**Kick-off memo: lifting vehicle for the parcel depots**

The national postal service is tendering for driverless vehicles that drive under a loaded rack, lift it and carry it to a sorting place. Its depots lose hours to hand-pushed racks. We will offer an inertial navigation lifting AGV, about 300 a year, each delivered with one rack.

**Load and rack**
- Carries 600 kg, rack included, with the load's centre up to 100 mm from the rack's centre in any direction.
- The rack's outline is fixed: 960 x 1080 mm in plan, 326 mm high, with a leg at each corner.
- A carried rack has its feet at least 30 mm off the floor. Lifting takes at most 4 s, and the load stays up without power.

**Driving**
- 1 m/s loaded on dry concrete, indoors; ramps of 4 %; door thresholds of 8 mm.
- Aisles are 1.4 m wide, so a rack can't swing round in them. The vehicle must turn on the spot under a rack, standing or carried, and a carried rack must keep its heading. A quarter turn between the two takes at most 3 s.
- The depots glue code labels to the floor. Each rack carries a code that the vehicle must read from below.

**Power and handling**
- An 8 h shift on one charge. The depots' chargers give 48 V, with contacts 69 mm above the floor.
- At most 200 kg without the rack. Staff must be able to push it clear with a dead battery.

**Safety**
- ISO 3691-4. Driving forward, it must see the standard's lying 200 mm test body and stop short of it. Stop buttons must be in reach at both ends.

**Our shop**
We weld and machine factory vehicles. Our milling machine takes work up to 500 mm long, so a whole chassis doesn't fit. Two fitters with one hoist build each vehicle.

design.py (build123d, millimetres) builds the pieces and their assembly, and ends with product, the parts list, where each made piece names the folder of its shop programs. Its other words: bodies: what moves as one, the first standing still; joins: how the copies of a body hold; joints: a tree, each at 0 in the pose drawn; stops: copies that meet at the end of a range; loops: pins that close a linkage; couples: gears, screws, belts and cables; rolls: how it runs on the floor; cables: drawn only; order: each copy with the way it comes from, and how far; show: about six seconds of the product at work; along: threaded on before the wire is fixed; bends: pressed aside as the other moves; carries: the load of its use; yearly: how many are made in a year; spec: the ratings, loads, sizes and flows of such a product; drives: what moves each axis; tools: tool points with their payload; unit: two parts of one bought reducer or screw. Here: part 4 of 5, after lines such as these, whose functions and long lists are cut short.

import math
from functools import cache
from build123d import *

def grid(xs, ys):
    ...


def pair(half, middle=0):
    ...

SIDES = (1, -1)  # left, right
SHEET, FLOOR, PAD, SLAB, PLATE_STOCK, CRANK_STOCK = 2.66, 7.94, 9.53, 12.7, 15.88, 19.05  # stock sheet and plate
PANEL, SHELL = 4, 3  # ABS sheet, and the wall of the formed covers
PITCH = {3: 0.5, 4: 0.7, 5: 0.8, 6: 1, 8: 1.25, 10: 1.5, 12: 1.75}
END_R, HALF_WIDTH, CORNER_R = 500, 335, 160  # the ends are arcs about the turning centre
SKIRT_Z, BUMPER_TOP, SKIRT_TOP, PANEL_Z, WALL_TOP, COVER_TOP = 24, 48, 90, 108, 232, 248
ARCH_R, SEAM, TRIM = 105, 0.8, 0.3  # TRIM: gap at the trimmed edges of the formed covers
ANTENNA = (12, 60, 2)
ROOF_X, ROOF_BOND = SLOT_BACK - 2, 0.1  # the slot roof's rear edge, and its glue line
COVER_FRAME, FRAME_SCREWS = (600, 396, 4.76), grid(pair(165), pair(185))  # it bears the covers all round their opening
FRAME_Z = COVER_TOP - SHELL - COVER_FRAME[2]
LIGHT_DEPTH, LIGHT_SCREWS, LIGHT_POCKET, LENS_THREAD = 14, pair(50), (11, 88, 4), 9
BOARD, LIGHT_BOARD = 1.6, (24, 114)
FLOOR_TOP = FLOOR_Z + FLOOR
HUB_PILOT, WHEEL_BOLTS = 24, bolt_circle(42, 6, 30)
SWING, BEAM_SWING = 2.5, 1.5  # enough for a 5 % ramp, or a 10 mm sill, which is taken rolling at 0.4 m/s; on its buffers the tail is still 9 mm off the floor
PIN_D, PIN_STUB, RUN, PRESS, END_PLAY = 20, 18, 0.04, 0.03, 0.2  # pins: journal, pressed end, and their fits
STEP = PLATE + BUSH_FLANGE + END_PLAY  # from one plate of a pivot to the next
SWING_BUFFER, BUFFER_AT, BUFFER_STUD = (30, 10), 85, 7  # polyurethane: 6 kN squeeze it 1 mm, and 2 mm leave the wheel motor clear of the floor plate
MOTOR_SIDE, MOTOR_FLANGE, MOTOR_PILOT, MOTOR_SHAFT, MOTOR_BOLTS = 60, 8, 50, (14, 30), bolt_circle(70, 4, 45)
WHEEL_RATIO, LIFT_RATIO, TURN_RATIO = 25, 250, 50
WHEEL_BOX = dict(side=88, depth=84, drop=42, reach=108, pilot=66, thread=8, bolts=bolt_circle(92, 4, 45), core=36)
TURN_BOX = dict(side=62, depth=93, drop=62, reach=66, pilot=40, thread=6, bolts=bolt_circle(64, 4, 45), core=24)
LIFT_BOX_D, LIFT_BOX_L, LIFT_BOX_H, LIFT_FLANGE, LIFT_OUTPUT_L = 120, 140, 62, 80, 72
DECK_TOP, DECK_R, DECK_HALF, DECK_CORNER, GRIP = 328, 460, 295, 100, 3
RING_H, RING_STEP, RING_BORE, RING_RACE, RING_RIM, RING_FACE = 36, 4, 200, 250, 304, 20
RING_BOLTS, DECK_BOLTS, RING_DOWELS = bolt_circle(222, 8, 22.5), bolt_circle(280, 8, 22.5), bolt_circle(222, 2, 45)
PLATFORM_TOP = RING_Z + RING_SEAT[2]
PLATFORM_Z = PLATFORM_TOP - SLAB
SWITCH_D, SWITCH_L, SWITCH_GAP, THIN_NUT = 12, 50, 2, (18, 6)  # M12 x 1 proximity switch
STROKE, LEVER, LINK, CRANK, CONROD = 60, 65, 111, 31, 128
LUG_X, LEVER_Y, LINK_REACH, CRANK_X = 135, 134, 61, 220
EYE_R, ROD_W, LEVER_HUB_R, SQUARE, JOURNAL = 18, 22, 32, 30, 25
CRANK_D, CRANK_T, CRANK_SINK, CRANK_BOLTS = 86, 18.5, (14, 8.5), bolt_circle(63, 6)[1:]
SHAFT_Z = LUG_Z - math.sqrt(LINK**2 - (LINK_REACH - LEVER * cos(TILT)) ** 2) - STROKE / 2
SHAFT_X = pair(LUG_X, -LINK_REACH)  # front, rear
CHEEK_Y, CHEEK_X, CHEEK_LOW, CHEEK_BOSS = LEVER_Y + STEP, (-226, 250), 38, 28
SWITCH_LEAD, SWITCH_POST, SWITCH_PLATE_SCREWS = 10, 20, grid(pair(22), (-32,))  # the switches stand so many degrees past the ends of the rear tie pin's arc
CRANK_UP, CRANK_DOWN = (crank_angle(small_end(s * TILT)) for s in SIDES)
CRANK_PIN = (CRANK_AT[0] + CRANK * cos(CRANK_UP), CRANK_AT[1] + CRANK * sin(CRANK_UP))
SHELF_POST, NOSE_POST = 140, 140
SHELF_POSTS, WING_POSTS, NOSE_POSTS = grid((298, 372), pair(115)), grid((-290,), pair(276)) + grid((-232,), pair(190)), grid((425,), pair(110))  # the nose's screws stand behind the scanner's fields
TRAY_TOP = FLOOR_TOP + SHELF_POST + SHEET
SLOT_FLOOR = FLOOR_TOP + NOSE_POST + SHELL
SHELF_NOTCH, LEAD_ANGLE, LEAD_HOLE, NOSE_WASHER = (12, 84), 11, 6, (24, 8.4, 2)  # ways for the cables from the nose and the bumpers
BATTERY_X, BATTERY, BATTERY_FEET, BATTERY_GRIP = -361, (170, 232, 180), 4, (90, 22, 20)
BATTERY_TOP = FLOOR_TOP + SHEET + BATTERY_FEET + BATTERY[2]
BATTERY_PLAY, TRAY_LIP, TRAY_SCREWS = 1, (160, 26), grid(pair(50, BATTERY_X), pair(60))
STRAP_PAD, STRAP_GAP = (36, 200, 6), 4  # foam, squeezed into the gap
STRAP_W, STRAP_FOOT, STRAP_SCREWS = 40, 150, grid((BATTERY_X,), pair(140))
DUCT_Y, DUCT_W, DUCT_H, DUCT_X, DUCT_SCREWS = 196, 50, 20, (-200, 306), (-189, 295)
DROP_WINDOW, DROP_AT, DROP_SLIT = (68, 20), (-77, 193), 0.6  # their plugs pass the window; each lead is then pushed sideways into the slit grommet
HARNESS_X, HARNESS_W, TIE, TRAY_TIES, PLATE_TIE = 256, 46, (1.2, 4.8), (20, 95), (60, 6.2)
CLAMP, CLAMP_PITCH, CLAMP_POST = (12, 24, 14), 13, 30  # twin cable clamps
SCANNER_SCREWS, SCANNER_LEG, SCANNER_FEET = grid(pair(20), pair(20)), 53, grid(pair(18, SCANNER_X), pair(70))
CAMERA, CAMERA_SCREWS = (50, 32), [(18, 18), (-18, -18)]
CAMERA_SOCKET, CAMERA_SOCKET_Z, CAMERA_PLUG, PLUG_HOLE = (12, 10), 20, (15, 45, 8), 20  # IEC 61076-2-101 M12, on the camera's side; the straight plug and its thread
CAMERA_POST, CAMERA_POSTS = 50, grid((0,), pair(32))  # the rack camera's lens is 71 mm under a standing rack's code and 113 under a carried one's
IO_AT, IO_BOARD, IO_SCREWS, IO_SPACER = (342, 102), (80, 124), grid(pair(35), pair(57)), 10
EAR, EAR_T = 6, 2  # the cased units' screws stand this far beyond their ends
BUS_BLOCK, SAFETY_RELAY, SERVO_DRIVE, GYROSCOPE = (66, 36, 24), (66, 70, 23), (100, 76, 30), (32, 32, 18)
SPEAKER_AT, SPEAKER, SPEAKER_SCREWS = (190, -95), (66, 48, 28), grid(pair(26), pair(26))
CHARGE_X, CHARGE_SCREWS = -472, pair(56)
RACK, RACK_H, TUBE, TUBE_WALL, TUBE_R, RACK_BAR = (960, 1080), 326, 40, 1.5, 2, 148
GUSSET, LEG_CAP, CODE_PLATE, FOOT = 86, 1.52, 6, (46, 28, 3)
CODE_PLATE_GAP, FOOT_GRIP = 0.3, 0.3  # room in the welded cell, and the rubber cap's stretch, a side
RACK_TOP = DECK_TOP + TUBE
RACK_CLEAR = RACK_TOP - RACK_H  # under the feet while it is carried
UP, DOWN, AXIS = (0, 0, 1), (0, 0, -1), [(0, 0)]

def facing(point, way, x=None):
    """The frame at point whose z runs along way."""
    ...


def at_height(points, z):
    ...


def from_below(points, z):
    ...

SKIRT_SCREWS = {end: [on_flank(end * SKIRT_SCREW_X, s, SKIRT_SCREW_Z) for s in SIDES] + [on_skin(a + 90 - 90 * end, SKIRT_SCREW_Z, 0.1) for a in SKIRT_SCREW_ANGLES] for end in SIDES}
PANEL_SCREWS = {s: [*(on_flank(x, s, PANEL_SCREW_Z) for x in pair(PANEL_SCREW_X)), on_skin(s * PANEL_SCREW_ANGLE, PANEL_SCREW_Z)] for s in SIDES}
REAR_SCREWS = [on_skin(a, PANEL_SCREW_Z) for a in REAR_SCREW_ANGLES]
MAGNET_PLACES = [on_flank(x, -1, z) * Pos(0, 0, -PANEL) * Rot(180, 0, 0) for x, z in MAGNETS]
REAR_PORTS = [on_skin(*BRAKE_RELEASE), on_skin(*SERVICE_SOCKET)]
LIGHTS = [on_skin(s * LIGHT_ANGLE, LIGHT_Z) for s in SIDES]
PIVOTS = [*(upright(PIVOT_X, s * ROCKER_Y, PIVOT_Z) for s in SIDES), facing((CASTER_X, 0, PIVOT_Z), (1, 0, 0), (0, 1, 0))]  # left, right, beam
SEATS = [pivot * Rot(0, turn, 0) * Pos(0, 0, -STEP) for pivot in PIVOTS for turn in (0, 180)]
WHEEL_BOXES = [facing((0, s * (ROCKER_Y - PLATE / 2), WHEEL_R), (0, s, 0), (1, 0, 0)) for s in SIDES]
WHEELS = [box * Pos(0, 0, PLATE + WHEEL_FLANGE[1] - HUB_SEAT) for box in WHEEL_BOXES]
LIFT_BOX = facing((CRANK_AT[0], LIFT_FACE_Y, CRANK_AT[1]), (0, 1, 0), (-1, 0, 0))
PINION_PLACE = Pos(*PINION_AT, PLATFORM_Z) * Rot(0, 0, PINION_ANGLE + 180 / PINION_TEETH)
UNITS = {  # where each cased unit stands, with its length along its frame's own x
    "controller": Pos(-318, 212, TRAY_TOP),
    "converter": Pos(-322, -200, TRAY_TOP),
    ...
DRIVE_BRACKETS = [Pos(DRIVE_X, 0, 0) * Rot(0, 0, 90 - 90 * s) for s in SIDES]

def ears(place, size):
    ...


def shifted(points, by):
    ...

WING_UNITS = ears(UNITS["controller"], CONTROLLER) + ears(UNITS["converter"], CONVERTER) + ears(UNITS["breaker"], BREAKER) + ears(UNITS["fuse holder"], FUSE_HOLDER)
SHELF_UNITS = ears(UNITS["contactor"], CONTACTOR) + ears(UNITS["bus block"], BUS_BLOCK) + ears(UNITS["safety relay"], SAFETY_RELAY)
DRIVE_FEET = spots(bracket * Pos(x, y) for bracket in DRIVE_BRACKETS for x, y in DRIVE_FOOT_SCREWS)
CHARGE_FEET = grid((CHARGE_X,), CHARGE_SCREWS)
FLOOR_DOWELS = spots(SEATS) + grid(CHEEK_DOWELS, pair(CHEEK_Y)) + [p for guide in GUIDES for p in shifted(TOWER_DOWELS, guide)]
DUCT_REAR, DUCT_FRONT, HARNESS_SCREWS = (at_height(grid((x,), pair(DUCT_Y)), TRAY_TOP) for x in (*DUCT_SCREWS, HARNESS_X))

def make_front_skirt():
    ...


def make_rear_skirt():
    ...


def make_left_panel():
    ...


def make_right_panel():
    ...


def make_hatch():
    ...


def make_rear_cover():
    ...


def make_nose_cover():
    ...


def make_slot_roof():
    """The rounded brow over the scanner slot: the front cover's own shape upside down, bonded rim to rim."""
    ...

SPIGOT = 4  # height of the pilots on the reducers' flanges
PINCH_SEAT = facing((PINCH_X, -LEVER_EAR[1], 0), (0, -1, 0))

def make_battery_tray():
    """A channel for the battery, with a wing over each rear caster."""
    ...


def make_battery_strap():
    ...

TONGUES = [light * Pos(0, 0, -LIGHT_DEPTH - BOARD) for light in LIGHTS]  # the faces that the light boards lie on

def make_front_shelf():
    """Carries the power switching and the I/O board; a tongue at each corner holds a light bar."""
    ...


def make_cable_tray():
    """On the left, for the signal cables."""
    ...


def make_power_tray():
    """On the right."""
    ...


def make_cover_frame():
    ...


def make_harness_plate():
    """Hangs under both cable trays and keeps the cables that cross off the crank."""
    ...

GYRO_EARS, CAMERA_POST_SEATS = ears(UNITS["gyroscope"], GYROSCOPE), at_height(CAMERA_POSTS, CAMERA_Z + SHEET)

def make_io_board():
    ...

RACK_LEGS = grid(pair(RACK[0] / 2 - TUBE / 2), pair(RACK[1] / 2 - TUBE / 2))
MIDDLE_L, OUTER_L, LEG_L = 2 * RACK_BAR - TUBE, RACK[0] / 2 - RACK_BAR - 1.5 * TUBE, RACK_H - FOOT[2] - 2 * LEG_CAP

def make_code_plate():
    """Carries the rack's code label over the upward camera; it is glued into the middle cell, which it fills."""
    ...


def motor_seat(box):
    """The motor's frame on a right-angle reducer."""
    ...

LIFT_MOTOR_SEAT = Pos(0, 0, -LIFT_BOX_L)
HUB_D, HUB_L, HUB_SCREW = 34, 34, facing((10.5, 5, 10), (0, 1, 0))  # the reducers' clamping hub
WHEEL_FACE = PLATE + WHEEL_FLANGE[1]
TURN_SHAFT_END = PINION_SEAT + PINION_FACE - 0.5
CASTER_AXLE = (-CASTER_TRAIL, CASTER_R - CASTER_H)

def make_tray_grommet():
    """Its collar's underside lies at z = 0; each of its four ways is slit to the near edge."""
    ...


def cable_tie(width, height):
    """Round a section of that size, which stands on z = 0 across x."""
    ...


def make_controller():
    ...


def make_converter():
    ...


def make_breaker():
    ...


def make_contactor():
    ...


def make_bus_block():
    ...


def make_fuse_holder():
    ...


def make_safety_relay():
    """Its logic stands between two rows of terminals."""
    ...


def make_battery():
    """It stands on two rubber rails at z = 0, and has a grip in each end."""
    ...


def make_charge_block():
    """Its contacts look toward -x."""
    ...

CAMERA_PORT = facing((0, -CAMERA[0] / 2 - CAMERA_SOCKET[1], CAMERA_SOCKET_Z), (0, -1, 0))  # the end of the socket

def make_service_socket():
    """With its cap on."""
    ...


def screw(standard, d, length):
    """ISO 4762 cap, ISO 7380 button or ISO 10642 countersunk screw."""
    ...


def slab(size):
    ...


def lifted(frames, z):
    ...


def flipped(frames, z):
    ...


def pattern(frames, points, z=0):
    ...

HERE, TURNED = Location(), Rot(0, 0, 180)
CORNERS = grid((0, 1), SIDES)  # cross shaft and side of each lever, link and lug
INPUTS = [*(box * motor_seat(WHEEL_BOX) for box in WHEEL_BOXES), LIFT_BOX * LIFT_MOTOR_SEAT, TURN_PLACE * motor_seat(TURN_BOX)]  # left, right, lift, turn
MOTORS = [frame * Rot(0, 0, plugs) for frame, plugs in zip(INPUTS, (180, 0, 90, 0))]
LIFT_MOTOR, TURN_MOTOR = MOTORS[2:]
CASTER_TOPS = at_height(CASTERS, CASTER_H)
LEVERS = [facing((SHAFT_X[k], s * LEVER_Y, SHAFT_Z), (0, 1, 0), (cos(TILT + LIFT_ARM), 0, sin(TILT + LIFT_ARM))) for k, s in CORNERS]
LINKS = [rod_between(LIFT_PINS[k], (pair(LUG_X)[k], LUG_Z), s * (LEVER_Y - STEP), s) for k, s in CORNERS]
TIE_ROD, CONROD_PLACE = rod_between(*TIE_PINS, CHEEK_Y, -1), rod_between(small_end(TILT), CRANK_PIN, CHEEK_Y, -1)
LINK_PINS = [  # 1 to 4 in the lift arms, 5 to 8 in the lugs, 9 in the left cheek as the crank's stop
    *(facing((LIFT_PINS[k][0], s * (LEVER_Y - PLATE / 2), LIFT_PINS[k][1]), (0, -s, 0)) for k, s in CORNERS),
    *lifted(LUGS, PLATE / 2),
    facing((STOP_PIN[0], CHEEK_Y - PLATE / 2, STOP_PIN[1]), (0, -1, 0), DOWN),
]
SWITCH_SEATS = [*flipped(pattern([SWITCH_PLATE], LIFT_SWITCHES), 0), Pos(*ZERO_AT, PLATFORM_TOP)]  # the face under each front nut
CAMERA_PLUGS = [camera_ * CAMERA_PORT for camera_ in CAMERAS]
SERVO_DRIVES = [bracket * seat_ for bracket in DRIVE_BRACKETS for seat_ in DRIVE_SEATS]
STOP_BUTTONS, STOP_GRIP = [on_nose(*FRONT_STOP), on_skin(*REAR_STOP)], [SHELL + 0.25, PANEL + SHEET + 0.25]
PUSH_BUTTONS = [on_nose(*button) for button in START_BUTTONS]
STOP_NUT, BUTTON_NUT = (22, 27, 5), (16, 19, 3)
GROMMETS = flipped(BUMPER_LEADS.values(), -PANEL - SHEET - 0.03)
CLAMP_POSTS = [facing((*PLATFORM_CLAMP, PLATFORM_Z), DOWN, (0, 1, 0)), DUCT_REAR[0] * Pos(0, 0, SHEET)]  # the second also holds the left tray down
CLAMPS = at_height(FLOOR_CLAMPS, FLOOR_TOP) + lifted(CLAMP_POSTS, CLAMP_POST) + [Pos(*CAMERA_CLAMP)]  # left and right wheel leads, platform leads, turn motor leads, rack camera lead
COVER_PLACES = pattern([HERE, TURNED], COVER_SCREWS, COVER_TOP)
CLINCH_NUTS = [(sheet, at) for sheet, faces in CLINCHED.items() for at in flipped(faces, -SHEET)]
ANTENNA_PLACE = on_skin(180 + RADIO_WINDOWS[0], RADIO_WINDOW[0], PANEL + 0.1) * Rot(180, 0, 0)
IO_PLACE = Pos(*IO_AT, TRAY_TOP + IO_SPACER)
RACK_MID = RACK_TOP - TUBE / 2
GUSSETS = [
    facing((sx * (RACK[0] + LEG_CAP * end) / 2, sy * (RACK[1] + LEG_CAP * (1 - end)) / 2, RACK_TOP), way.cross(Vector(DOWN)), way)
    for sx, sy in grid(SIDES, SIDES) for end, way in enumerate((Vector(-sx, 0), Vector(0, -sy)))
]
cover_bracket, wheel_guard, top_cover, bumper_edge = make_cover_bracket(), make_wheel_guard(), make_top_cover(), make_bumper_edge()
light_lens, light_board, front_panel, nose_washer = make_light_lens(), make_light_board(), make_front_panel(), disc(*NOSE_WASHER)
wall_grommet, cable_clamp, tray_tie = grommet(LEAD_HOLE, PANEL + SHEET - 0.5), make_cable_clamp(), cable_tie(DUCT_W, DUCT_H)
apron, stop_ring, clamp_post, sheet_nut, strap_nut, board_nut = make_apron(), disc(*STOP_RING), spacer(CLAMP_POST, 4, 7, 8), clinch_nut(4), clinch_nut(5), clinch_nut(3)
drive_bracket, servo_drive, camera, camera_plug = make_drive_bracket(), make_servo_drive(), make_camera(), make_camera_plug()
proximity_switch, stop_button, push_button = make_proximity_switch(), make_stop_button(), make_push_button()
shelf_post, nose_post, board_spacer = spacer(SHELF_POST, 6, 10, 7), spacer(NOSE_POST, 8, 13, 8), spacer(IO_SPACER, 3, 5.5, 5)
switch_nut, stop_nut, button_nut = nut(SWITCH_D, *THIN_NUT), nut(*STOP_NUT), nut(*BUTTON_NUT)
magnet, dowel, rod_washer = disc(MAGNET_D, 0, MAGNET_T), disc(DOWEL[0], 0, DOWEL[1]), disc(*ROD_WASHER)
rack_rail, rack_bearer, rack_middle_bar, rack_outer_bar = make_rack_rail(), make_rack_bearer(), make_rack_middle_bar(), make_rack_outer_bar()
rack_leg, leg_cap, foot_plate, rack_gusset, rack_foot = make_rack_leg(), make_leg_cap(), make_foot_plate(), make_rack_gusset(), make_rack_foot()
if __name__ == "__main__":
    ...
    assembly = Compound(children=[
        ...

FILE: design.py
        *[at * screw(7380, 4, 8) for at in at_height(shifted(SPEAKER_SCREWS, SPEAKER_AT), FLOOR_TOP + EAR_T)],  # Speaker screw, nylon patch
        Pos(CHARGE_X, 0, FLOOR_TOP) * make_charge_block(),  # Charging contacts-1
        *[at * screw(7380, 6, 12) for at in at_height(CHARGE_FEET, FLOOR_TOP + 6)],  # Contact block screw, nylon patch
        HERE * make_battery_tray(),  # Battery tray-1
        *[at * screw(7380, 6, 10) for at in at_height(TRAY_SCREWS, FLOOR_TOP + SHEET)],  # Battery tray screw, thread lock
        Pos(BATTERY_X, 0, FLOOR_TOP + SHEET) * make_battery(),  # Battery-1
        Pos(BATTERY_X, 0, BATTERY_TOP + STRAP_GAP - STRAP_PAD[2]) * slab(STRAP_PAD),  # Strap pad-1
        Pos(BATTERY_X, 0) * make_battery_strap(),  # Battery strap-1
        *[at * screw(4762, 5, 10) for at in at_height(STRAP_SCREWS, TRAY_TOP + SHEET)],  # Strap screw, thread lock
        UNITS["controller"] * make_controller(),  # Controller-1
        UNITS["converter"] * make_converter(),  # Converter-1
        UNITS["breaker"] * make_breaker(),  # Main breaker-1
        UNITS["fuse holder"] * make_fuse_holder(),  # Fuse holder-1
        *[at * shelf_post for at in at_height(SHELF_POSTS + WING_POSTS, FLOOR_TOP)],  # Shelf post
        HERE * make_front_shelf(),  # Front shelf-1
        *[at * screw(7380, 6, 12) for at in at_height(SHELF_POSTS + WING_POSTS, TRAY_TOP)],  # Shelf screw, thread lock
        UNITS["contactor"] * make_contactor(),  # Contactor-1
        UNITS["bus block"] * make_bus_block(),  # Bus block-1
        UNITS["safety relay"] * make_safety_relay(),  # Safety relay-1
        *[at * screw(7380, 4, 8) for at in lifted(GYRO_EARS + WING_UNITS + SHELF_UNITS, EAR_T)],  # Unit screw, nylon patch
        *[at * board_spacer for at in pattern([IO_PLACE], IO_SCREWS, -IO_SPACER)],  # Board spacer
        IO_PLACE * make_io_board(),  # IO board-1
        *[at * screw(4762, 3, 6) for at in pattern([IO_PLACE], IO_SCREWS, BOARD)],  # Board screw, nylon patch
        *[at * drive_bracket for at in DRIVE_BRACKETS],  # Drive bracket
        *[at * screw(4762, 5, 10) for at in at_height(DRIVE_FEET, FLOOR_TOP + SHEET)],  # Drive bracket screw, thread lock
        *[at * servo_drive for at in SERVO_DRIVES],  # Servo drive
        *[at * screw(7380, 4, 8) for drive in SERVO_DRIVES for at in lifted(ears(drive, SERVO_DRIVE), EAR_T)],  # Drive screw, thread lock
        Pos(0, DUCT_Y, TRAY_TOP) * make_cable_tray(),  # Cable tray-1
        Pos(0, -DUCT_Y, TRAY_TOP) * make_power_tray(),  # Power tray-1
        HERE * make_harness_plate(),  # Harness plate-1
        *[at * screw(7380, 4, 8) for at in lifted(HARNESS_SCREWS + DUCT_FRONT + DUCT_REAR[1:], SHEET)],  # Cable tray screw, thread lock
        Pos(*DROP_AT, TRAY_TOP + SHEET) * make_tray_grommet(),  # Tray grommet-1
        *[at * (HERE if at.position.Y > 0 else TURNED) * tray_tie for at in at_height(grid(TRAY_TIES, pair(DUCT_Y)), TRAY_TOP)],  # Tray tie
        Pos(HARNESS_X, PLATE_TIE[0], TRAY_TOP - SHEET) * Rot(0, 0, 90) * cable_tie(HARNESS_W, SHEET + PLATE_TIE[1]),  # Harness tie-1
        *[at * clamp_post for at in CLAMP_POSTS],  # Clamp post
        *[at * cable_clamp for at in CLAMPS],  # Cable clamp
        *[at * screw(7380, 4, 20) for at in lifted(CLAMPS, CLAMP[2])],  # Cable clamp screw, nylon patch
        *[at * sheet_nut for _, at in CLINCH_NUTS],  # Clinch nut
        *[at * strap_nut for at in from_below(STRAP_SCREWS, TRAY_TOP - SHEET)],  # Strap nut
        *[at * board_nut for at in from_below(shifted(IO_SCREWS, IO_AT), TRAY_TOP - SHEET)],  # Board nut
        *[at * light_lens for at in LIGHTS],  # Light lens
        *[at * light_board for at in TONGUES],  # Light board
        *[at * screw(4762, 3, 12) for at in flipped(pattern(TONGUES, grid((0,), LIGHT_SCREWS)), -SHEET)],  # Light screw, nylon patch

        HERE * make_front_skirt(),  # Front skirt-1
        HERE * make_rear_skirt(),  # Rear skirt-1
        *[at * screw(10642, 4, 10) for at in SKIRT_SCREWS[1] + SKIRT_SCREWS[-1]],  # Skirt screw, nylon patch
        *[at * wall_grommet for at in GROMMETS],  # Grommet
        *[at * bumper_edge for at in (HERE, TURNED)],  # Bumper edge
        *[Pos(0, y) * front_panel for y in (0, PANEL - 2 * HALF_WIDTH)],  # Front panel
        HERE * make_left_panel(),  # Left panel-1
        HERE * make_right_panel(),  # Right panel-1
        HERE * make_rear_cover(),  # Rear cover-1
        *[at * screw(7380, 4, 10) for at in PANEL_SCREWS[1] + PANEL_SCREWS[-1] + REAR_SCREWS],  # Panel screw, nylon patch
        ANTENNA_PLACE * slab(ANTENNA),  # Antenna-1
        HERE * make_hatch(),  # Hatch-1
        *[at * magnet for at in flipped(MAGNET_PLACES, 0)],  # Hatch magnet
        *[at * nose_post for at in at_height(NOSE_POSTS, FLOOR_TOP)],  # Nose post
        HERE * make_nose_cover(),  # Nose cover-1
        *[at * nose_washer for at in at_height(NOSE_POSTS, SLOT_FLOOR)],  # Nose washer
        *[at * screw(7380, 8, 16) for at in at_height(NOSE_POSTS, SLOT_FLOOR + NOSE_WASHER[2])],  # Nose screw, nylon patch
        *[at * stop_button for at in STOP_BUTTONS],  # Emergency stop button
        *[at * Pos(0, 0, -grip - STOP_NUT[2]) * stop_nut for at, grip in zip(STOP_BUTTONS, STOP_GRIP)],  # Stop button nut
        *[at * push_button for at in PUSH_BUTTONS + REAR_PORTS[:1]],  # Push button
        REAR_PORTS[1] * make_service_socket(),  # Service socket-1
        *[at * button_nut for at in lifted(PUSH_BUTTONS + lifted(REAR_PORTS, SHELL - PANEL - SHEET), -SHELL - 0.12 - BUTTON_NUT[2])],  # Push button nut
        Pos(0, 0, FRAME_Z) * make_cover_frame(),  # Cover frame-1
        *[at * screw(10642, 4, 10) for at in at_height(FRAME_SCREWS, COVER_TOP - SHELL)],  # Frame screw, nylon patch
        *[at * top_cover for at in (HERE, TURNED)],  # Top cover
        Pos(0, 0, 2 * (WALL_TOP + TRIM) - ROOF_BOND) * Rot(180, 0, 0) * make_slot_roof(),  # Slot roof-1
        *[at * screw(7380, 4, 8) for at in COVER_PLACES],  # Cover screw, nylon patch

        *[facing((0, y, RACK_MID), (1, 0, 0), UP) * rack_rail for y in pair(RACK_LEGS[0][1])],  # Rack rail
        *[facing((x, 0, RACK_MID), (0, 1, 0), UP) * rack_bearer for x in (*pair(RACK_LEGS[0][0]), *pair(RACK_BAR))],  # Rack bearer
        *[facing((0, y, RACK_MID), (1, 0, 0), UP) * rack_middle_bar for y in pair(RACK_BAR)],  # Rack middle bar
        *[facing((x, y, RACK_MID), (1, 0, 0), UP) * rack_outer_bar for x, y in grid(pair(RACK_BAR + (TUBE + OUTER_L) / 2), pair(RACK_BAR))],  # Rack outer bar
        *[at * rack_leg for at in at_height(RACK_LEGS, RACK_TOP - LEG_CAP - LEG_L / 2)],  # Rack leg
        *[at * leg_cap for at in at_height(RACK_LEGS, RACK_TOP - LEG_CAP)],  # Rack leg cap
        *[at * foot_plate for at in at_height(RACK_LEGS, RACK_CLEAR + FOOT[2])],  # Rack foot plate
        *[at * rack_gusset for at in GUSSETS],  # Rack gusset
        *[at * rack_foot for at in at_height(RACK_LEGS, RACK_CLEAR)],  # Rack foot
        Pos(CODE_PLATE_GAP, CODE_PLATE_GAP, DECK_TOP) * make_code_plate(),  # Rack code plate-1
    ])


# ================================================================ the product
def n(name, *numbers):
    """Copies by number; the first if none is given."""
    return [f"{name}-{k}" for k in numbers or (1,)]


def row(name, count, lot=0):
    """The copies of one lot, where each lot has count."""
    return n(name, *range(lot * count + 1, (lot + 1) * count + 1))


def made(name, material, finish, **more):
    return {name: {"folder": name.lower().replace(" ", "_"), "material": material, "finish": finish, **more}}


def bought(name, what, finish=None, grams=None, material=None, **more):
    words = {"bought": what, "finish": finish, "grams": grams, "material": material, **more}
    return {name: {key: value for key, value in words.items() if value is not None}}


def threads(d, points, z0, z1, male=False, pitch=None):
    return [{"male": male, "d": d, "pitch": pitch or PITCH[d], "from": [x, y, z0], "to": [x, y, z1]} for x, y in points]


def point(frame, x=0, y=0, z=0):
    return [round(v, 3) for v in (frame * Pos(x, y, z)).position]


def way(frame, sign=1):
    return [round(sign * v, 6) for v in frame.z_axis.direction]


def motor_threads(frame):
    return [{"male": False, "d": 5, "pitch": PITCH[5], "from": point(frame, x, y), "to": point(frame, x, y, 12)} for x, y in MOTOR_BOLTS]


def spacer_threads(d, length, stud):
    return threads(d, AXIS, 0, -stud, True) + threads(d, AXIS, length, length - 2.4 * d)


HUB_THREAD = [{"male": False, "d": 4, "pitch": PITCH[4], "from": point(HUB_SCREW, z=-6), "to": point(HUB_SCREW, z=-16)}]
SOCKET_THREAD = [{"male": True, "d": CAMERA_SOCKET[0], "pitch": 1, "from": point(CAMERA_PORT), "to": point(CAMERA_PORT, z=-CAMERA_SOCKET[1])}]
S235, S355, ALU, ALU_SHEET, CASE_STEEL = "mild steel S235", "structural steel S355", "aluminium 6061-T6", "aluminium 5052-H32", "case-hardening steel 16MnCr5"
C45, ABS, ACETAL, ACRYLIC, TPU, RUBBER, PLYWOOD, FR4 = "steel C45", "ABS", "acetal (POM)", "acrylic", "TPU", "rubber", "plywood", "FR4"
YELLOW, BLACK, BLACK_PAINT, WHITE, ZINC = "#dcc41e plastic", "#16191a plastic", "#15171a paint", "#dfe4e2 paint", "zinc steel"
MOTOR_A = "brushless servo motor 400 W 48 V 1.27 N m 3000 rpm with 1.3 N m brake and 17 bit encoder"
MOTOR_B = "brushless servo motor 200 W 48 V 0.64 N m 3000 rpm with 1.3 N m brake and 17 bit encoder"
REDUCER_A = f"right-angle planetary reducer {WHEEL_RATIO}:1, sealed flange output on taper roller bearings"
REDUCER_B = f"planetary reducer {LIFT_RATIO}:1, size {LIFT_BOX_D} on a foot, 300 N m, sealed flange output on two 32914 taper roller bearings for 12 kN radial and 900 N m tilting"
REDUCER_C = f"right-angle planetary reducer {TURN_RATIO}:1, keyed shaft"
CASTER, RING, BALL = "twin-wheel swivel caster 75 mm, 100 mm high, 400 kg", "sealed four-point slewing ring bearing 200 x 320 x 36, module 2.5, 126 induction hardened teeth", "spherical plain bearing GE20 C, PTFE lined"

SCREWS = {  # screws on ABS, acrylic, boards and plastic cases have a nylon patch, since thread lock would crack these
    "ISO4762 M3x6": ["Board screw, nylon patch"],
    "ISO4762 M3x8": ["Camera screw, thread lock", "Scanner screw, nylon patch"],
    "ISO4762 M3x12": ["Light screw, nylon patch"],
    "ISO4762 M4x12": ["Clamp screw"],
    "ISO4762 M5x10": ["Guard screw, thread lock", "Switch plate screw, thread lock", "Camera bracket screw, thread lock", "Strap screw, thread lock", "Drive bracket screw, thread lock"],
    "ISO4762 M5x16": ["Motor screw, thread lock"],
    "ISO4762 M6x8": ["Zero flag screw, thread lock"],
    "ISO4762 M8x16": ["Caster screw, thread lock"],
    "ISO4762 M8x20": ["Seat screw, thread lock", "Crank screw, thread lock"],
    "ISO4762 M8x25": ["Wheel screw, thread lock", "Lug screw, thread lock"],
    "ISO4762 M8x30": ["Reducer screw, thread lock", "Pinch screw, thread lock"],
    "ISO4762 M8x35": ["Ring screw, thread lock"],
    "ISO4762 M10x25": ["Foot screw, thread lock", "Rod screw, thread lock"],
    "ISO7380 M4x8": ["Camera tray screw, thread lock", "Scanner bracket screw, thread lock", "Cable tray screw, thread lock", "Apron screw, thread lock",
                     "Unit screw, nylon patch", "Drive screw, thread lock", "Speaker screw, nylon patch", "Cover screw, nylon patch"],
    "ISO7380 M4x10": ["Panel screw, nylon patch"],
    "ISO7380 M4x20": ["Cable clamp screw, nylon patch"],
    "ISO7380 M6x10": ["Battery tray screw, thread lock"],
    "ISO7380 M6x12": ["Pinion screw, thread lock", "Contact block screw, nylon patch", "Shelf screw, thread lock"],
    "ISO7380 M8x16": ["Nose screw, nylon patch"],
    "ISO10642 M4x10": ["Skirt screw, nylon patch", "Frame screw, nylon patch"],
    "ISO10642 M6x20": ["Turn reducer screw, thread lock", "Strip screw, thread lock"],
    "ISO10642 M6x40": ["Cap screw, thread lock"],
    "ISO10642 M8x20": ["Cheek screw, thread lock", "Tower screw, thread lock", "Deck screw, thread lock"],
    "ISO10642 M12x40": ["Drive pin screw, thread lock"],
}
MADE = [  # material, finish, pieces
    (S235, BLACK_PAINT, ["Motor pad", "Front wall", "Rear wall", "Cover bracket", "Wheel guard"]),
    (S355, BLACK_PAINT, ["Floor plate", "Cross rib", "Rocker", "Caster beam", "Caster pad", "Pivot seat", "Platform", "Platform lug"]),
    (S355, ZINC, ["Lift cheek", "Bell crank", "Lift lever", "Lift link", "Tie rod", "Connecting rod", "Crank"]),
    (C45, "blackened steel", ["Cross shaft"]),
    (C45, "steel", ["Guide rod"]),
    (CASE_STEEL, "steel", ["Pivot pin", "Link pin", "Drive pin", "Pinion"]),
    (S235, ZINC, ["Switch plate", "Camera bracket", "Camera tray", "Scanner bracket", "Battery strap"]),
    (ALU_SHEET, "aluminium", ["Cable tray", "Power tray", "Cover frame", "Harness plate", "Battery tray", "Front shelf", "Drive bracket"]),
    (ALU_SHEET, BLACK_PAINT, ["Apron"]),
    (ALU, "aluminium", ["Guide tower"]),
    (ALU, BLACK_PAINT, ["Wheel hub", "Deck", "Locating strip"]),
    (TPU, "black rubber", ["Tyre"]),
    (RUBBER, "black rubber", ["Deck pad"]),
    (ACETAL, BLACK, ["Hub cap"]),
    (ABS, BLACK, ["Nose cover", "Top cover", "Slot roof"]),
    (ABS, YELLOW, ["Front skirt", "Rear skirt", "Front panel", "Left panel", "Right panel", "Rear cover", "Hatch"]),
    (ACRYLIC, "#9dffbe plastic", ["Light lens"]),
    (ACRYLIC, "clear", ["Deck window"]),
    (FR4, "green plastic", ["Light board", "IO board"]),
]
RACK_TUBES = {"Rack rail": 2, "Rack bearer": 4, "Rack middle bar": 2, "Rack outer bar": 4, "Rack leg": 4, "Rack leg cap": 4, "Rack foot plate": 4, "Rack gusset": 8}
PIECES = [
    *(made(name, material, finish) for material, finish, names in MADE for name in names),
    *(made(name, S235, WHITE) for name in RACK_TUBES),
    made("Rack code plate", PLYWOOD, "maple"),
    bought("Rack foot", "rubber cap for 40 x 40 tube", "#7a6234 rubber", material="rubber"),
    *(bought(name, size, "blackened steel") for size, names in SCREWS.items() for name in names),
    bought("Servo motor", MOTOR_A, BLACK_PAINT, 1250), bought("Servo rotor", MOTOR_A, "steel", 400),
    bought("Turn motor", MOTOR_B, BLACK_PAINT, 950), bought("Turn rotor", MOTOR_B, "steel", 260),
    bought("Wheel reducer", REDUCER_A, "aluminium", 2200, threads=motor_threads(motor_seat(WHEEL_BOX)) + threads(8, WHEEL_BOX["bolts"], 0, -16)),
    bought("Wheel reducer input", REDUCER_A, "steel", 190, threads=HUB_THREAD),
    bought("Wheel reducer output", REDUCER_A, "steel", 1150, threads=threads(8, WHEEL_BOLTS, WHEEL_FACE, WHEEL_FACE - 16) + threads(6, AXIS, WHEEL_FACE + SPIGOT, WHEEL_FACE + SPIGOT - 16)),
    bought("Lift reducer", REDUCER_B, "#3d5a80 paint", 5200, threads=motor_threads(LIFT_MOTOR_SEAT)),
    bought("Lift reducer input", REDUCER_B, "steel", 200, threads=HUB_THREAD),
    bought("Lift reducer output", REDUCER_B, "steel", 2400, threads=threads(8, CRANK_BOLTS, 0, -14)),
    bought("Turn reducer", REDUCER_C, "aluminium", 1200, threads=motor_threads(motor_seat(TURN_BOX)) + threads(6, TURN_BOX["bolts"], 0, -12)),
    bought("Turn reducer input", REDUCER_C, "steel", 170, threads=HUB_THREAD),
    bought("Turn reducer output", REDUCER_C, "steel", 400, threads=threads(6, AXIS, TURN_SHAFT_END, TURN_SHAFT_END - 16)),
    bought("Caster plate", CASTER, ZINC, 480), bought("Caster fork", CASTER, ZINC, 400), bought("Caster wheel", CASTER, "#3a3226 plastic", 380),
    bought("Slewing ring inner", RING, "blackened steel", 4300, "steel"),
    bought("Slewing ring outer", RING, "blackened steel", 6200, "steel", threads=threads(8, DECK_BOLTS, RING_H, RING_H - 16)),
    bought("Spherical bearing outer", BALL, "steel", 31), bought("Spherical bearing inner", BALL, "steel", 34),
    *(bought(name, f"wrapped flanged bush ISO 3547 {d} x {d + 3} x 16.5, PTFE lined", "bronze", material="bronze") for name, d in (("Pivot bush", PIN_D), ("Rod bush", PIN_D), ("Shaft bush", JOURNAL), ("Guide bush", JOURNAL))),
    bought("Circlip", "circlip DIN 471 20 x 1.2", "blackened steel", material="spring steel", flexible=True),
    *(bought(name, "ISO2338 10x20") for name in ("Ring dowel", "Foot dowel", "Crank dowel")),
    bought("Floor dowel", "ISO2338 6x16"), bought("Lug dowel", "ISO2338 6x16"), bought("Hatch magnet", "MAGNET 10x2"), bought("Switch nut", "ISO4035 M12x1"),

    bought("Rod washer", "heavy washer DIN 7349 M10", ZINC, material="steel"), bought("Nose washer", "large washer ISO 7093 M8", ZINC, material="steel"),
    bought("Grommet", "push-in rubber grommet for a 6 mm hole and a 3 mm cable", "black rubber", material="rubber"), bought("Pinion washer", "shaft end washer 6.6 x 24 x 2", ZINC, material="steel"),
    bought("Tray grommet", "slit rubber grommet for a 68 x 20 window, for four ready-made leads of 3 to 5 mm", "black rubber", material="rubber"),
    bought("Cable clamp", "twin cable clamp with rubber insert for 3 to 6 mm cables", BLACK, 4),
    bought("Tray tie", "cable tie 4.8 x 200", BLACK, material="PA6", flexible=True), bought("Harness tie", "cable tie 4.8 x 160", BLACK, material="PA6", flexible=True),
    bought("Clinch nut", "CLINCH M4"), bought("Strap nut", "CLINCH M5"), bought("Board nut", "CLINCH M3"),
    bought("Stop ring", "rubber washer 24.6 x 32 x 4, 70 Shore A", "black rubber", material="rubber"),
    bought("Rubber buffer", "rubber buffer 16 x 8 with M6 stud", "black rubber", 6, "rubber", threads=threads(6, AXIS, 0, -BUFFER_STUD, True)),
    bought("Swing buffer", "polyurethane buffer 30 x 10 with M8 stud, 90 Shore A", "black rubber", 22, TPU, threads=threads(8, AXIS, 0, -BUFFER_STUD, True)),
    bought("Beam buffer", "polyurethane buffer 40 x 15 with M8 stud, 90 Shore A", "black rubber", 45, TPU, threads=threads(8, AXIS, 0, -BUFFER_STUD, True)),
    bought("Bearing shim", "shim ring DIN 988 20 x 28 x 1.5", "steel", material="steel"),
    bought("Stop sleeve", "polyurethane sleeve 28 x 17 for a 20 mm pin, 90 Shore A", "black rubber", material=TPU),
    bought("Switch post", "hexagon spacer M5 x 20", ZINC, material="steel", threads=spacer_threads(5, SWITCH_POST, 8)),
    bought("Camera post", "hexagon spacer M4 x 50", ZINC, material="steel", threads=spacer_threads(4, CAMERA_POST, 6)),
    bought("Shelf post", "hexagon spacer M6 x 140", ZINC, material="steel", threads=spacer_threads(6, SHELF_POST, 7)),
    bought("Nose post", "hexagon spacer M8 x 140", ZINC, material="steel", threads=spacer_threads(8, NOSE_POST, 8)),
    bought("Clamp post", "hexagon spacer M4 x 30", ZINC, material="steel", threads=spacer_threads(4, CLAMP_POST, 8)),
    bought("Board spacer", "hexagon spacer M3 x 10", "brass", material="brass", threads=spacer_threads(3, IO_SPACER, 5)),
    bought("Bumper edge", "self-adhesive hollow safety contact edge 24 x 16, 2 mm to switch and 11 mm of overtravel, with 8k2 end resistor", "black rubber", 220, "rubber"),
    bought("Battery", "lithium iron phosphate battery 48 V 30 Ah with BMS protection, thermistor and charge switch", "#24507e plastic", 15500),
    bought("Charging contacts", "charging contact block 48 V 30 A", "copper", 380),
    bought("Main breaker", "two-pole DC circuit breaker and main switch 40 A 80 V", "light grey plastic", 130),
    bought("Fuse holder", "fuse holder with a 5 A 58 V blade fuse", BLACK, 15),
    bought("Converter", "DC-DC converter 48 V to 24 V 150 W", "aluminium", 320),
    bought("Contactor", "DC contactor 80 A 48 V, 24 V coil with suppressor and precharge resistor", BLACK, 210),
    bought("Bus block", "two-pole distribution block 100 A with four 25 A 58 V blade fuses", "light grey plastic", 140),
    bought("Safety relay", "programmable safety relay 24 V, 20 ms, with 16 safe inputs, two 8k2 edge inputs, two encoder inputs, 12 timed safe outputs, 4 signal outputs and fused 24 V terminals", "yellow plastic", 360),
    bought("Servo drive", "servo drive 48 V 12 A, 36 A peak, CANopen, 24 V logic supply, STO, ramp stop input, encoder output, and brake output with release input", "dark grey paint", 330),
    bought("Controller", "navigation controller 24 V 15 W with Wi-Fi and a socket for an external antenna", "dark grey paint", 650),
    bought("Antenna", "self-adhesive Wi-Fi antenna with coaxial lead and connector", BLACK, 4),
    bought("Strap pad", "self-adhesive foam pad 36 x 200 x 6", "black rubber", material="foam"),
    bought("Gyroscope", "inertial measurement unit 24 V 0.5 W", "#b8521c paint", 45),
    bought("Code camera", "code reading camera 24 V 3 W for 70 to 120 mm, with six red LEDs and a polarising filter", BLACK_PAINT, 140, threads=threads(3, CAMERA_SCREWS, 0, 8) + SOCKET_THREAD),
    bought("Camera plug", "straight M12 plug, moulded onto the camera's lead", BLACK, 14, threads=threads(CAMERA_SOCKET[0], AXIS, -CAMERA_PLUG[2], 0, pitch=1)),
    bought("Laser scanner", "safety laser scanner 24 V 4 W, 3 m, 120 ms, with two OSSD outputs, four fields on two pairs of inputs, and a data port", BLACK, 280, threads=threads(3, SCANNER_SCREWS, 0, 8)),
    bought("Speaker", "speaker and sounder 24 V 3 W", BLACK, 70),
    bought("Proximity switch", "inductive proximity switch M12 x 1, 4 mm range, PNP, 24 V", "nickel", 30, threads=threads(SWITCH_D, AXIS, 0, -SWITCH_L, True, 1)),
    bought("Safety proximity switch", "inductive safety proximity switch M12 x 1, 4 mm range, two OSSD outputs, 24 V", "nickel", 30, threads=threads(SWITCH_D, AXIS, 0, -SWITCH_L, True, 1)),
    bought("Emergency stop button", "emergency stop button 22 mm, 40 mm mushroom, two break contacts", "#c4261d plastic", 55, threads=threads(22, AXIS, 0, -18, True, 1)),
    bought("Stop button nut", "panel nut M22 x 1", ZINC, 8, threads=threads(22, AXIS, 0, STOP_NUT[2], pitch=1)),
    bought("Push button", "push button 16 mm, two make contacts, 24 V", "dark grey paint", 14, threads=threads(16, AXIS, 0, -14, True, 1)),
    bought("Service socket", "two-pole panel socket 16 mm with cap, 24 V 5 A", "dark grey paint", 14, threads=threads(16, AXIS, 0, -14, True, 1)),
    bought("Push button nut", "panel nut M16 x 1", ZINC, 3, threads=threads(16, AXIS, 0, BUTTON_NUT[2], pitch=1)),
]

SIDE_NAMES = ("left", "right")
CORNER_NAMES = ("front left", "front right", "rear left", "rear right")
ACROSS, FORWARD = [0, -1, 0], [1, 0, 0]  # about ACROSS, a positive turn goes from forward to up


def caster_mount(k):
    return n("Caster pad", k + 1) + n("Caster plate", k + 1) + row("Caster screw, thread lock", 4, k)


def pinned(*numbers):
    return n("Link pin", *numbers) + n("Circlip", *numbers)


def driven(*numbers):
    return n("Drive pin", *numbers) + n("Drive pin screw, thread lock", *numbers)


BODIES = {"chassis": n("Floor plate")}
for k, side in enumerate(SIDE_NAMES):
    BODIES[f"{side} rocker"] = [f"{name}-{k + 1}" for name in ("Rocker", "Pivot pin", "Wheel reducer", "Servo motor")] + row("Reducer screw, thread lock", 4, k) + row("Motor screw, thread lock", 4, k) + caster_mount(k + 2)
    BODIES[f"{side} wheel"] = [f"{name}-{k + 1}" for name in ("Wheel hub", "Tyre", "Hub cap", "Cap screw, thread lock", "Wheel reducer output")] + row("Wheel screw, thread lock", 6, k)
    BODIES[f"{side} rotor"] = n("Servo rotor", k + 1) + n("Wheel reducer input", k + 1) + n("Clamp screw", k + 1)
BODIES["caster beam"] = n("Caster beam") + n("Pivot pin", 3) + caster_mount(0) + caster_mount(1)
for k, corner in enumerate(CORNER_NAMES):
    BODIES[f"{corner} fork"], BODIES[f"{corner} caster"] = n("Caster fork", k + 1), n("Caster wheel", k + 1)
    BODIES[f"{corner} link"] = n("Lift link", k + 1) + row("Rod bush", 2, k)
BODIES |= {
    "crank": n("Crank") + n("Crank dowel") + n("Lift reducer output") + row("Crank screw, thread lock", 5) + driven(4) + n("Spherical bearing inner") + n("Bearing shim"),
    "lift rotor": n("Servo rotor", 3) + n("Lift reducer input") + n("Clamp screw", 3),
    "connecting rod": n("Connecting rod") + n("Rod bush", 11) + n("Spherical bearing outer"),
    "front shaft": n("Cross shaft", 1) + n("Bell crank", 1) + n("Lift lever", 1) + row("Pinch screw, thread lock", 2) + pinned(1, 2) + driven(1, 3),
    "rear shaft": n("Cross shaft", 2) + n("Bell crank", 2) + n("Lift lever", 2) + row("Pinch screw, thread lock", 2, 1) + pinned(3, 4) + driven(2),
    "tie rod": n("Tie rod") + n("Rod bush", 9, 10),
    "platform": n("Platform") + row("Platform lug", 4) + row("Lug screw, thread lock", 8) + pinned(5, 6, 7, 8) + row("Guide rod", 2) + row("Rod washer", 2) + row("Rod screw, thread lock", 2)
    + n("Slewing ring inner") + row("Ring dowel", 2) + row("Ring screw, thread lock", 8) + n("Turn reducer") + row("Turn reducer screw, thread lock", 4) + n("Turn motor") + row("Motor screw, thread lock", 4, 3)
    + row("Stop ring", 2) + row("Apron", 2) + row("Apron screw, thread lock", 8) + n("Clamp post") + n("Cable clamp", 3) + n("Cable clamp screw, nylon patch", 3)
    + row("Lug dowel", 8) + n("Proximity switch") + row("Switch nut", 2, 2),
    "deck": n("Deck") + n("Deck window") + n("Slewing ring outer") + row("Deck screw, thread lock", 8) + n("Zero flag screw, thread lock") + row("Deck pad", 2) + row("Locating strip", 2) + row("Strip screw, thread lock", 4),
    "pinion": n("Pinion") + n("Turn reducer output") + n("Pinion washer") + n("Pinion screw, thread lock"),
    "turn rotor": n("Turn rotor") + n("Turn reducer input") + n("Clamp screw", 4),
    "rack": [copy for name, count in RACK_TUBES.items() for copy in row(name, count)] + row("Rack foot", 4) + n("Rack code plate"),
}


def join(kind, firsts, seconds):
    """Pairs them off, or joins all the firsts to one second."""
    return [[a, b, kind] for a, b in zip(firsts, seconds if len(seconds) > 1 else seconds * len(firsts))]


LEVER_COPIES = [f"{name}-{k}" for k in (1, 2) for name in ("Bell crank", "Lift lever")]
JOINS = [
    # MIG fillets, on the walls from inside only; the cover brackets are spot welded
    *join("weld", row("Cross rib", 2) + n("Motor pad") + n("Front wall") + n("Rear wall"), n("Floor plate")),
    *join("weld", row("Cover bracket", 4), n("Front wall")), *join("weld", row("Cover bracket", 4, 1), n("Rear wall")),
    *join("weld", row("Caster pad", 4), n("Caster beam", 1, 1) + row("Rocker", 2)),
    *([f"Clinch nut-{k}", sheet, "press"] for k, (sheet, _) in enumerate(CLINCH_NUTS, 1)),
    *join("press", row("Strap nut", 2), n("Battery tray")), *join("press", row("Board nut", 4), n("Front shelf")),
    *join("press", row("Stop ring", 2), row("Guide rod", 2)),
    *join("press", row("Pivot pin", 3), row("Rocker", 2) + n("Caster beam")),
    *join("press", row("Pivot bush", 6), row("Pivot seat", 6)),
    *join("press", row("Shaft bush", 4), n("Lift cheek", 1, 1, 2, 2)),
    *join("press", row("Guide bush", 4), n("Guide tower", 1, 2, 1, 2)),
    *join("press", row("Rod bush", 11), n("Lift link", 1, 1, 2, 2, 3, 3, 4, 4) + n("Tie rod", 1, 1) + n("Connecting rod")),
    *join("press", row("Link pin", 9), LEVER_COPIES + row("Platform lug", 4) + n("Lift cheek")),
    *join("clamp", LEVER_COPIES, n("Cross shaft", 1, 1, 2, 2)),
    *join("press", n("Spherical bearing outer"), n("Connecting rod")),
    *join("press", row("Ring dowel", 2) + row("Lug dowel", 8), n("Platform")), *join("press", row("Floor dowel", len(FLOOR_DOWELS)), n("Floor plate")),
    *join("press", row("Foot dowel", 2), n("Motor pad")), *join("press", n("Crank dowel"), n("Crank")),
    *join("snap", row("Circlip", 9), row("Link pin", 9)),
    *join("clamp", row("Wheel reducer input", 2) + n("Lift reducer input") + n("Turn reducer input"), row("Servo rotor", 3) + n("Turn rotor")),
    *join("overmould", row("Tyre", 2), row("Wheel hub", 2)),
    *join("glue", row("Deck pad", 2) + n("Deck window"), n("Deck")),
    *join("glue", row("Bumper edge", 2), n("Front skirt") + n("Rear skirt")),
    *join("press", row("Grommet", 2), n("Front wall") + n("Rear wall")), *join("press", n("Tray grommet"), n("Cable tray")),
    *join("tie", row("Tray tie", 4) + n("Harness tie"), (n("Cable tray") + n("Power tray")) * 2 + n("Harness plate")),
    *join("glue", n("Antenna") + n("Strap pad"), n("Rear cover") + n("Battery strap")),
    *join("glue", n("Slot roof"), n("Top cover")),
    *join("glue", row("Front panel", 2), n("Front wall")),  # foam tape along the top, since each has one screw only
    *join("glue", row("Hatch magnet", 4), n("Hatch")), *join("magnet", row("Hatch magnet", 4), n("Rear wall")),
    *join("weld", n("Rack rail", 1, 2, 1, 2), row("Rack leg", 4)), *join("weld", n("Rack bearer", 1, 1, 2, 2), row("Rack leg", 4)),
    *join("weld", n("Rack bearer", 3, 3, 4, 4), n("Rack rail", 1, 2, 1, 2)),
    *join("weld", n("Rack middle bar", 1, 1, 2, 2), n("Rack bearer", 3, 4, 3, 4)),
    *join("weld", row("Rack outer bar", 4) * 2, n("Rack bearer", 1, 1, 2, 2, 3, 3, 4, 4)),
    *join("weld", row("Rack leg cap", 4), row("Rack leg", 4)), *join("weld", row("Rack gusset", 8), n("Rack leg", 1, 1, 2, 2, 3, 3, 4, 4)),
    *join("weld", n("Rack gusset", 1, 3, 5, 7), n("Rack rail", 1, 2, 1, 2)), *join("weld", n("Rack gusset", 2, 4, 6, 8), n("Rack bearer", 1, 1, 2, 2)),
    *join("weld", row("Rack foot plate", 4), row("Rack leg", 4)),
    *join("press", row("Rack foot", 4) * 2, row("Rack leg", 4) + row("Rack foot plate", 4)),
    *join("glue", n("Rack code plate", 1, 1), n("Rack middle bar") + n("Rack bearer", 3)),
]


def hinge(name, on, at, axis, moves=None, **more):
    return {"name": name, "type": "hinge", "on": on, "moves": moves or name, "at": list(at), "axis": axis, **more}


def across(pin, y):
    return [pin[0], y, pin[1]]


RACK_GAP = STROKE - RACK_CLEAR  # between the lowered deck and the standing rack
JOINTS = [
    *(hinge(f"{side} rocker", "chassis", point(PIVOTS[k]), ACROSS, range=[-SWING, SWING], holds_by="load") for k, side in enumerate(SIDE_NAMES)),
    *(hinge(f"{side} wheel", f"{side} rocker", point(WHEELS[k]), [0, 1, 0]) for k, side in enumerate(SIDE_NAMES)),
    *(hinge(f"{side} rotor", f"{side} rocker", point(MOTORS[k]), FORWARD) for k, side in enumerate(SIDE_NAMES)),
    hinge("caster beam", "chassis", point(PIVOTS[2]), FORWARD, range=[-BEAM_SWING, BEAM_SWING], holds_by="load"),
    *(hinge(f"{corner} swivel", on, point(CASTER_TOPS[k]), list(UP), f"{corner} fork", holds_by="load") for k, (corner, on) in enumerate(zip(CORNER_NAMES, ["caster beam"] * 2 + ["left rocker", "right rocker"]))),
    *(hinge(f"{corner} caster", f"{corner} fork", point(CASTER_TOPS[k], CASTER_AXLE[0], 0, CASTER_AXLE[1]), [0, 1, 0]) for k, corner in enumerate(CORNER_NAMES)),
    hinge("lift crank", "chassis", point(LIFT_BOX), ACROSS, "crank", range=[CRANK_DOWN - CRANK_UP, 0]),
    hinge("lift rotor", "chassis", point(LIFT_MOTOR), ACROSS),
    hinge("connecting rod", "crank", across(CRANK_PIN, CHEEK_Y), ACROSS),
    *(hinge(name, "chassis", (x, 0, SHAFT_Z), ACROSS) for name, x in zip(("front shaft", "rear shaft"), SHAFT_X)),
    hinge("tie rod", "front shaft", point(TIE_ROD), ACROSS),
    *(hinge(f"{corner} link", f"{corner.split()[0]} shaft", point(LINKS[k]), ACROSS) for k, corner in enumerate(CORNER_NAMES)),
    {"name": "lift", "type": "slide", "on": "chassis", "moves": "platform", "at": [0, 0, PLATFORM_Z], "axis": list(UP), "range": [-STROKE, 0]},
    hinge("deck turn", "platform", (0, 0, PLATFORM_TOP), list(UP), "deck"),
    hinge("pinion", "platform", point(PINION_PLACE), list(UP)),
    hinge("turn rotor", "platform", point(TURN_MOTOR), way(TURN_MOTOR)),
    {"name": "rack", "type": "slide", "on": "deck", "moves": "rack", "at": [0, 0, DECK_TOP], "axis": list(UP), "range": [0, RACK_GAP], "loose": True},
]


def put(copies, source=UP, travel=300, **more):
    return {"put": copies, "from": list(source), "travel": travel, **more}


def first(copies):
    return {"put": copies}


def put_along(copies, frames, travel=40, sign=1):
    """One step for each way that the frames' z axes have."""
    ways = {}
    for copy, frame in zip(copies, frames if len(frames) > 1 else frames * len(copies)):
        ways.setdefault(tuple(way(frame, sign)), []).append(copy)
    return [put(some, source, travel) for source, some in ways.items()]


def group(name, steps, source=UP, travel=300, path=None):
    """Built aside, then put in as one."""
    return [{"group": name, "steps": steps}, {"put": [f"@{name}"], "path": path} if path else put([f"@{name}"], source, travel)]


def nutted(sheet):
    """The first steps of a sheet: its nuts are pressed in from behind."""
    numbers, frames = zip(*((k, at) for k, (owner, at) in enumerate(CLINCH_NUTS, 1) if owner == sheet))
    return [first([sheet]), *put_along(n("Clinch nut", *numbers), frames, 10)]


def clamp_steps(k):
    return put_along(n("Cable clamp", k + 1), [CLAMPS[k]]) + put_along(n("Cable clamp screw, nylon patch", k + 1), [CLAMPS[k]])


def motor_steps(k, case, rotor):
    return [*put_along(case + rotor, [MOTORS[k]], 60, -1), *put_along(row("Motor screw, thread lock", 4, k), [MOTORS[k]], 130, -1), *put_along(n("Clamp screw", k + 1), [INPUTS[k] * HUB_SCREW], 90)]


def caster_steps(k):
    return [put([f"Caster {part}-{k + 1}" for part in ("plate", "fork", "wheel")], DOWN, 80), put(row("Caster screw, thread lock", 4, k), DOWN, 110)]


def pivot_steps(k):
    steps = put_along(n("Pivot pin", k + 1), [PIVOTS[k]], 60)
    for j in (2 * k, 2 * k + 1):
        steps += group(f"seat {j + 1}", [first(n("Pivot seat", j + 1)), *put_along(n("Pivot bush", j + 1), [SEATS[j]])], way(SEATS[j], -1), 40)
    return steps


def pin_steps(name, *numbers):
    return put_along(n(name, *numbers), [LINK_PINS[k - 1] for k in numbers], 8 if name == "Circlip" else 24)


def drive_pin_steps(*numbers):
    return [put(n("Drive pin", *numbers), (0, 1, 0), 40), put(n("Drive pin screw, thread lock", *numbers), (0, 1, 0), 50)]


def rocker_steps(k):
    steps = [first(n("Rocker", k + 1)), put(n("Caster pad", k + 3), DOWN, 40), *pivot_steps(k), *caster_steps(k + 2)]
    steps += put_along([f"Wheel reducer{part}-{k + 1}" for part in ("", " input", " output")], [WHEEL_BOXES[k]], 90, -1)
    steps += put_along(row("Reducer screw, thread lock", 4, k), [WHEEL_BOXES[k]]) + motor_steps(k, n("Servo motor", k + 1), n("Servo rotor", k + 1))
    return group(f"{SIDE_NAMES[k]} drive unit", steps) + [put(row("Seat screw, thread lock", 4, k))]


def shaft_steps(k):
    steps = [first(n("Cross shaft", k + 1))]
    for j, s in zip((2 * k + 1, 2 * k + 2), SIDES):
        steps += group(f"lever {j}", [first([LEVER_COPIES[j - 1]]), *pin_steps("Link pin", j)], (0, s, 0), 70)
        steps += put_along(n("Pinch screw, thread lock", j), [LEVERS[j - 1] * PINCH_SEAT], 60)
    return steps


def link_steps(k):
    """A link is slid onto its two pins from inside: a front one comes through the platform's notch, a rear one round its edge."""
    shaft, side = CORNERS[k]
    inward = [[0, -24 * side, 0], [0, 0, 15], [-100, 0, 0]] if shaft else [[0, -24 - side * (LEVER_Y - STEP), 0], [28, 0, 0]]
    steps = [first(n("Lift link", k + 1)), *put_along(row("Rod bush", 2, k), [LINKS[k]])]
    return group(f"link {k + 1}", steps, path=[*inward, [0, 0, 300]]) + pin_steps("Circlip", k + 1, k + 5)


def switch_steps(k):
    seat_, switch = [SWITCH_SEATS[k]], (row("Safety proximity switch", 2) + n("Proximity switch"))[k]
    return group(f"switch {k + 1}", [first([switch]), *put_along(n("Switch nut", 2 * k + 2), seat_, 50, -1)], way(seat_[0], -1), 45) + put_along(n("Switch nut", 2 * k + 1), seat_)


def button_steps(name, nut_name, k, frame):
    return put_along(n(name, k), [frame], 45) + put_along(n(nut_name, k), [frame], 36, -1)


ORDER = [
    first(n("Floor plate")), put(row("Cross rib", 2) + n("Motor pad")),
    *(step for sheet in n("Front wall") + n("Rear wall") + row("Cover bracket", 8) for step in group(sheet.lower(), nutted(sheet))),
    put(row("Floor dowel", len(FLOOR_DOWELS)) + row("Foot dowel", 2)), put(row("Swing buffer", 4) + row("Beam buffer", 2) + row("Rubber buffer", 2) + n("Speaker")), put(row("Speaker screw, nylon patch", 4)),
    {"put": n("Charging contacts"), "path": [[16, 0, 0], [0, 0, 300]]}, put(row("Contact block screw, nylon patch", 2)),
    *(step for k, s in enumerate(SIDES) for step in group(f"{SIDE_NAMES[k]} servo drives", [
        *nutted(f"Drive bracket-{k + 1}"), put(row("Servo drive", 2, k), (0, -s, 0), 80), put(row("Drive screw, thread lock", 4, k), (0, -s, 0), 60)], path=[[0, -45 * s, 0], [0, 0, 300]])),
    put(row("Drive bracket screw, thread lock", 4)), *clamp_steps(0), *clamp_steps(1),
    *group("lift frame", [
        first(n("Lift cheek", 1)), put(row("Shaft bush", 2), ACROSS, 30),
        *pin_steps("Link pin", 9), put(n("Stop sleeve"), ACROSS, 30), *pin_steps("Circlip", 9),
        *group("front cross shaft", shaft_steps(0), ACROSS, 60), *group("rear cross shaft", shaft_steps(1), ACROSS, 60),
        *group("right cheek", [first(n("Lift cheek", 2)), put(row("Shaft bush", 2, 1), (0, 1, 0), 30)], ACROSS, 60),
        *group("tie rod", [first(n("Tie rod")), *put_along(n("Rod bush", 9, 10), [TIE_ROD])]), *drive_pin_steps(1, 2), put(row("Switch post", 2), (0, 1, 0), 40),
        *group("switches", [first(n("Switch plate")), *switch_steps(0), *switch_steps(1)], (0, 1, 0), 60), put(row("Switch plate screw, thread lock", 2), (0, 1, 0), 60)]),
    # the chassis lies on a stand; frame and towers sit on their dowels while they are screwed from below
    put(row("Cheek screw, thread lock", 10), DOWN, 40),
    *group("lift drive", [
        first([f"Lift reducer{part}-1" for part in ("", " input", " output")]), *motor_steps(2, n("Servo motor", 3), n("Servo rotor", 3)),
        *group("crank", [first(n("Crank")), put(n("Crank dowel"), (0, 1, 0), 40)], (0, 1, 0), 40),
        put(row("Crank screw, thread lock", 5), (0, 1, 0), 50), put(n("Bearing shim"), (0, 1, 0), 20),
        *group("connecting rod", [
            first(n("Connecting rod")), *put_along(n("Rod bush", 11), [CONROD_PLACE]),
            *put_along(n("Spherical bearing outer") + n("Spherical bearing inner"), [CONROD_PLACE])], (0, 1, 0), 24),
        *drive_pin_steps(4)]),
    put(row("Foot screw, thread lock", 6)), *drive_pin_steps(3),  # the driver reaches this pin through the wheel arch
    *(step for k in (1, 2) for step in group(f"guide {k}", [
        first(n("Guide tower", k)), put(n("Guide bush", k), DOWN, 100), put(n("Guide bush", k + 2)), *group(f"guide rod {k}", [first(n("Guide rod", k)), put(n("Stop ring", k))], DOWN)])),
    put(row("Tower screw, thread lock", 8), DOWN, 40),
    *group("cameras", [
        *nutted("Camera bracket-1"), put(n("Code camera"), DOWN, 100), put(row("Camera screw, thread lock", 2)), put(n("Gyroscope")), put(row("Unit screw, nylon patch", 2) + row("Camera post", 2)), *clamp_steps(4),
        *group("rack camera", [first(n("Camera tray")), put(n("Code camera", 2)), put(row("Camera screw, thread lock", 2, 1), DOWN, 40)]), put(row("Camera tray screw, thread lock", 2))]),
    put(row("Camera bracket screw, thread lock", 2)), *put_along(row("Camera plug", 2), CAMERA_PLUGS, 50),
    *group("front axle", [first(n("Caster beam")), put(row("Caster pad", 2), DOWN, 40), *pivot_steps(2), *caster_steps(0), *caster_steps(1)]),
    put(row("Seat screw, thread lock", 4, 2)),
    *group("platform", [
        first(n("Platform")), put(row("Ring dowel", 2)), *switch_steps(2), put(n("Clamp post"), DOWN, 40), *clamp_steps(2),
        put(row("Lug dowel", 8), DOWN, 30),
        *(step for k in range(4) for step in group(f"lug {k + 1}", [first(n("Platform lug", k + 1)), *pin_steps("Link pin", k + 5)], DOWN, 60)), put(row("Lug screw, thread lock", 8))]),
    # the guide rods stand on their buffers and take the platform; the crank is then turned until the links slide on
    put(row("Rod washer", 2)), put(row("Rod screw, thread lock", 2)), *(step for k in range(4) for step in link_steps(k)),
    *group("turn drive", [first([f"Turn reducer{part}-1" for part in ("", " input", " output")]), *motor_steps(3, n("Turn motor"), n("Turn rotor"))], path=[[0, 0, -40], [-130, 0, 0], [0, 0, 300]]),
    put(row("Turn reducer screw, thread lock", 4)),
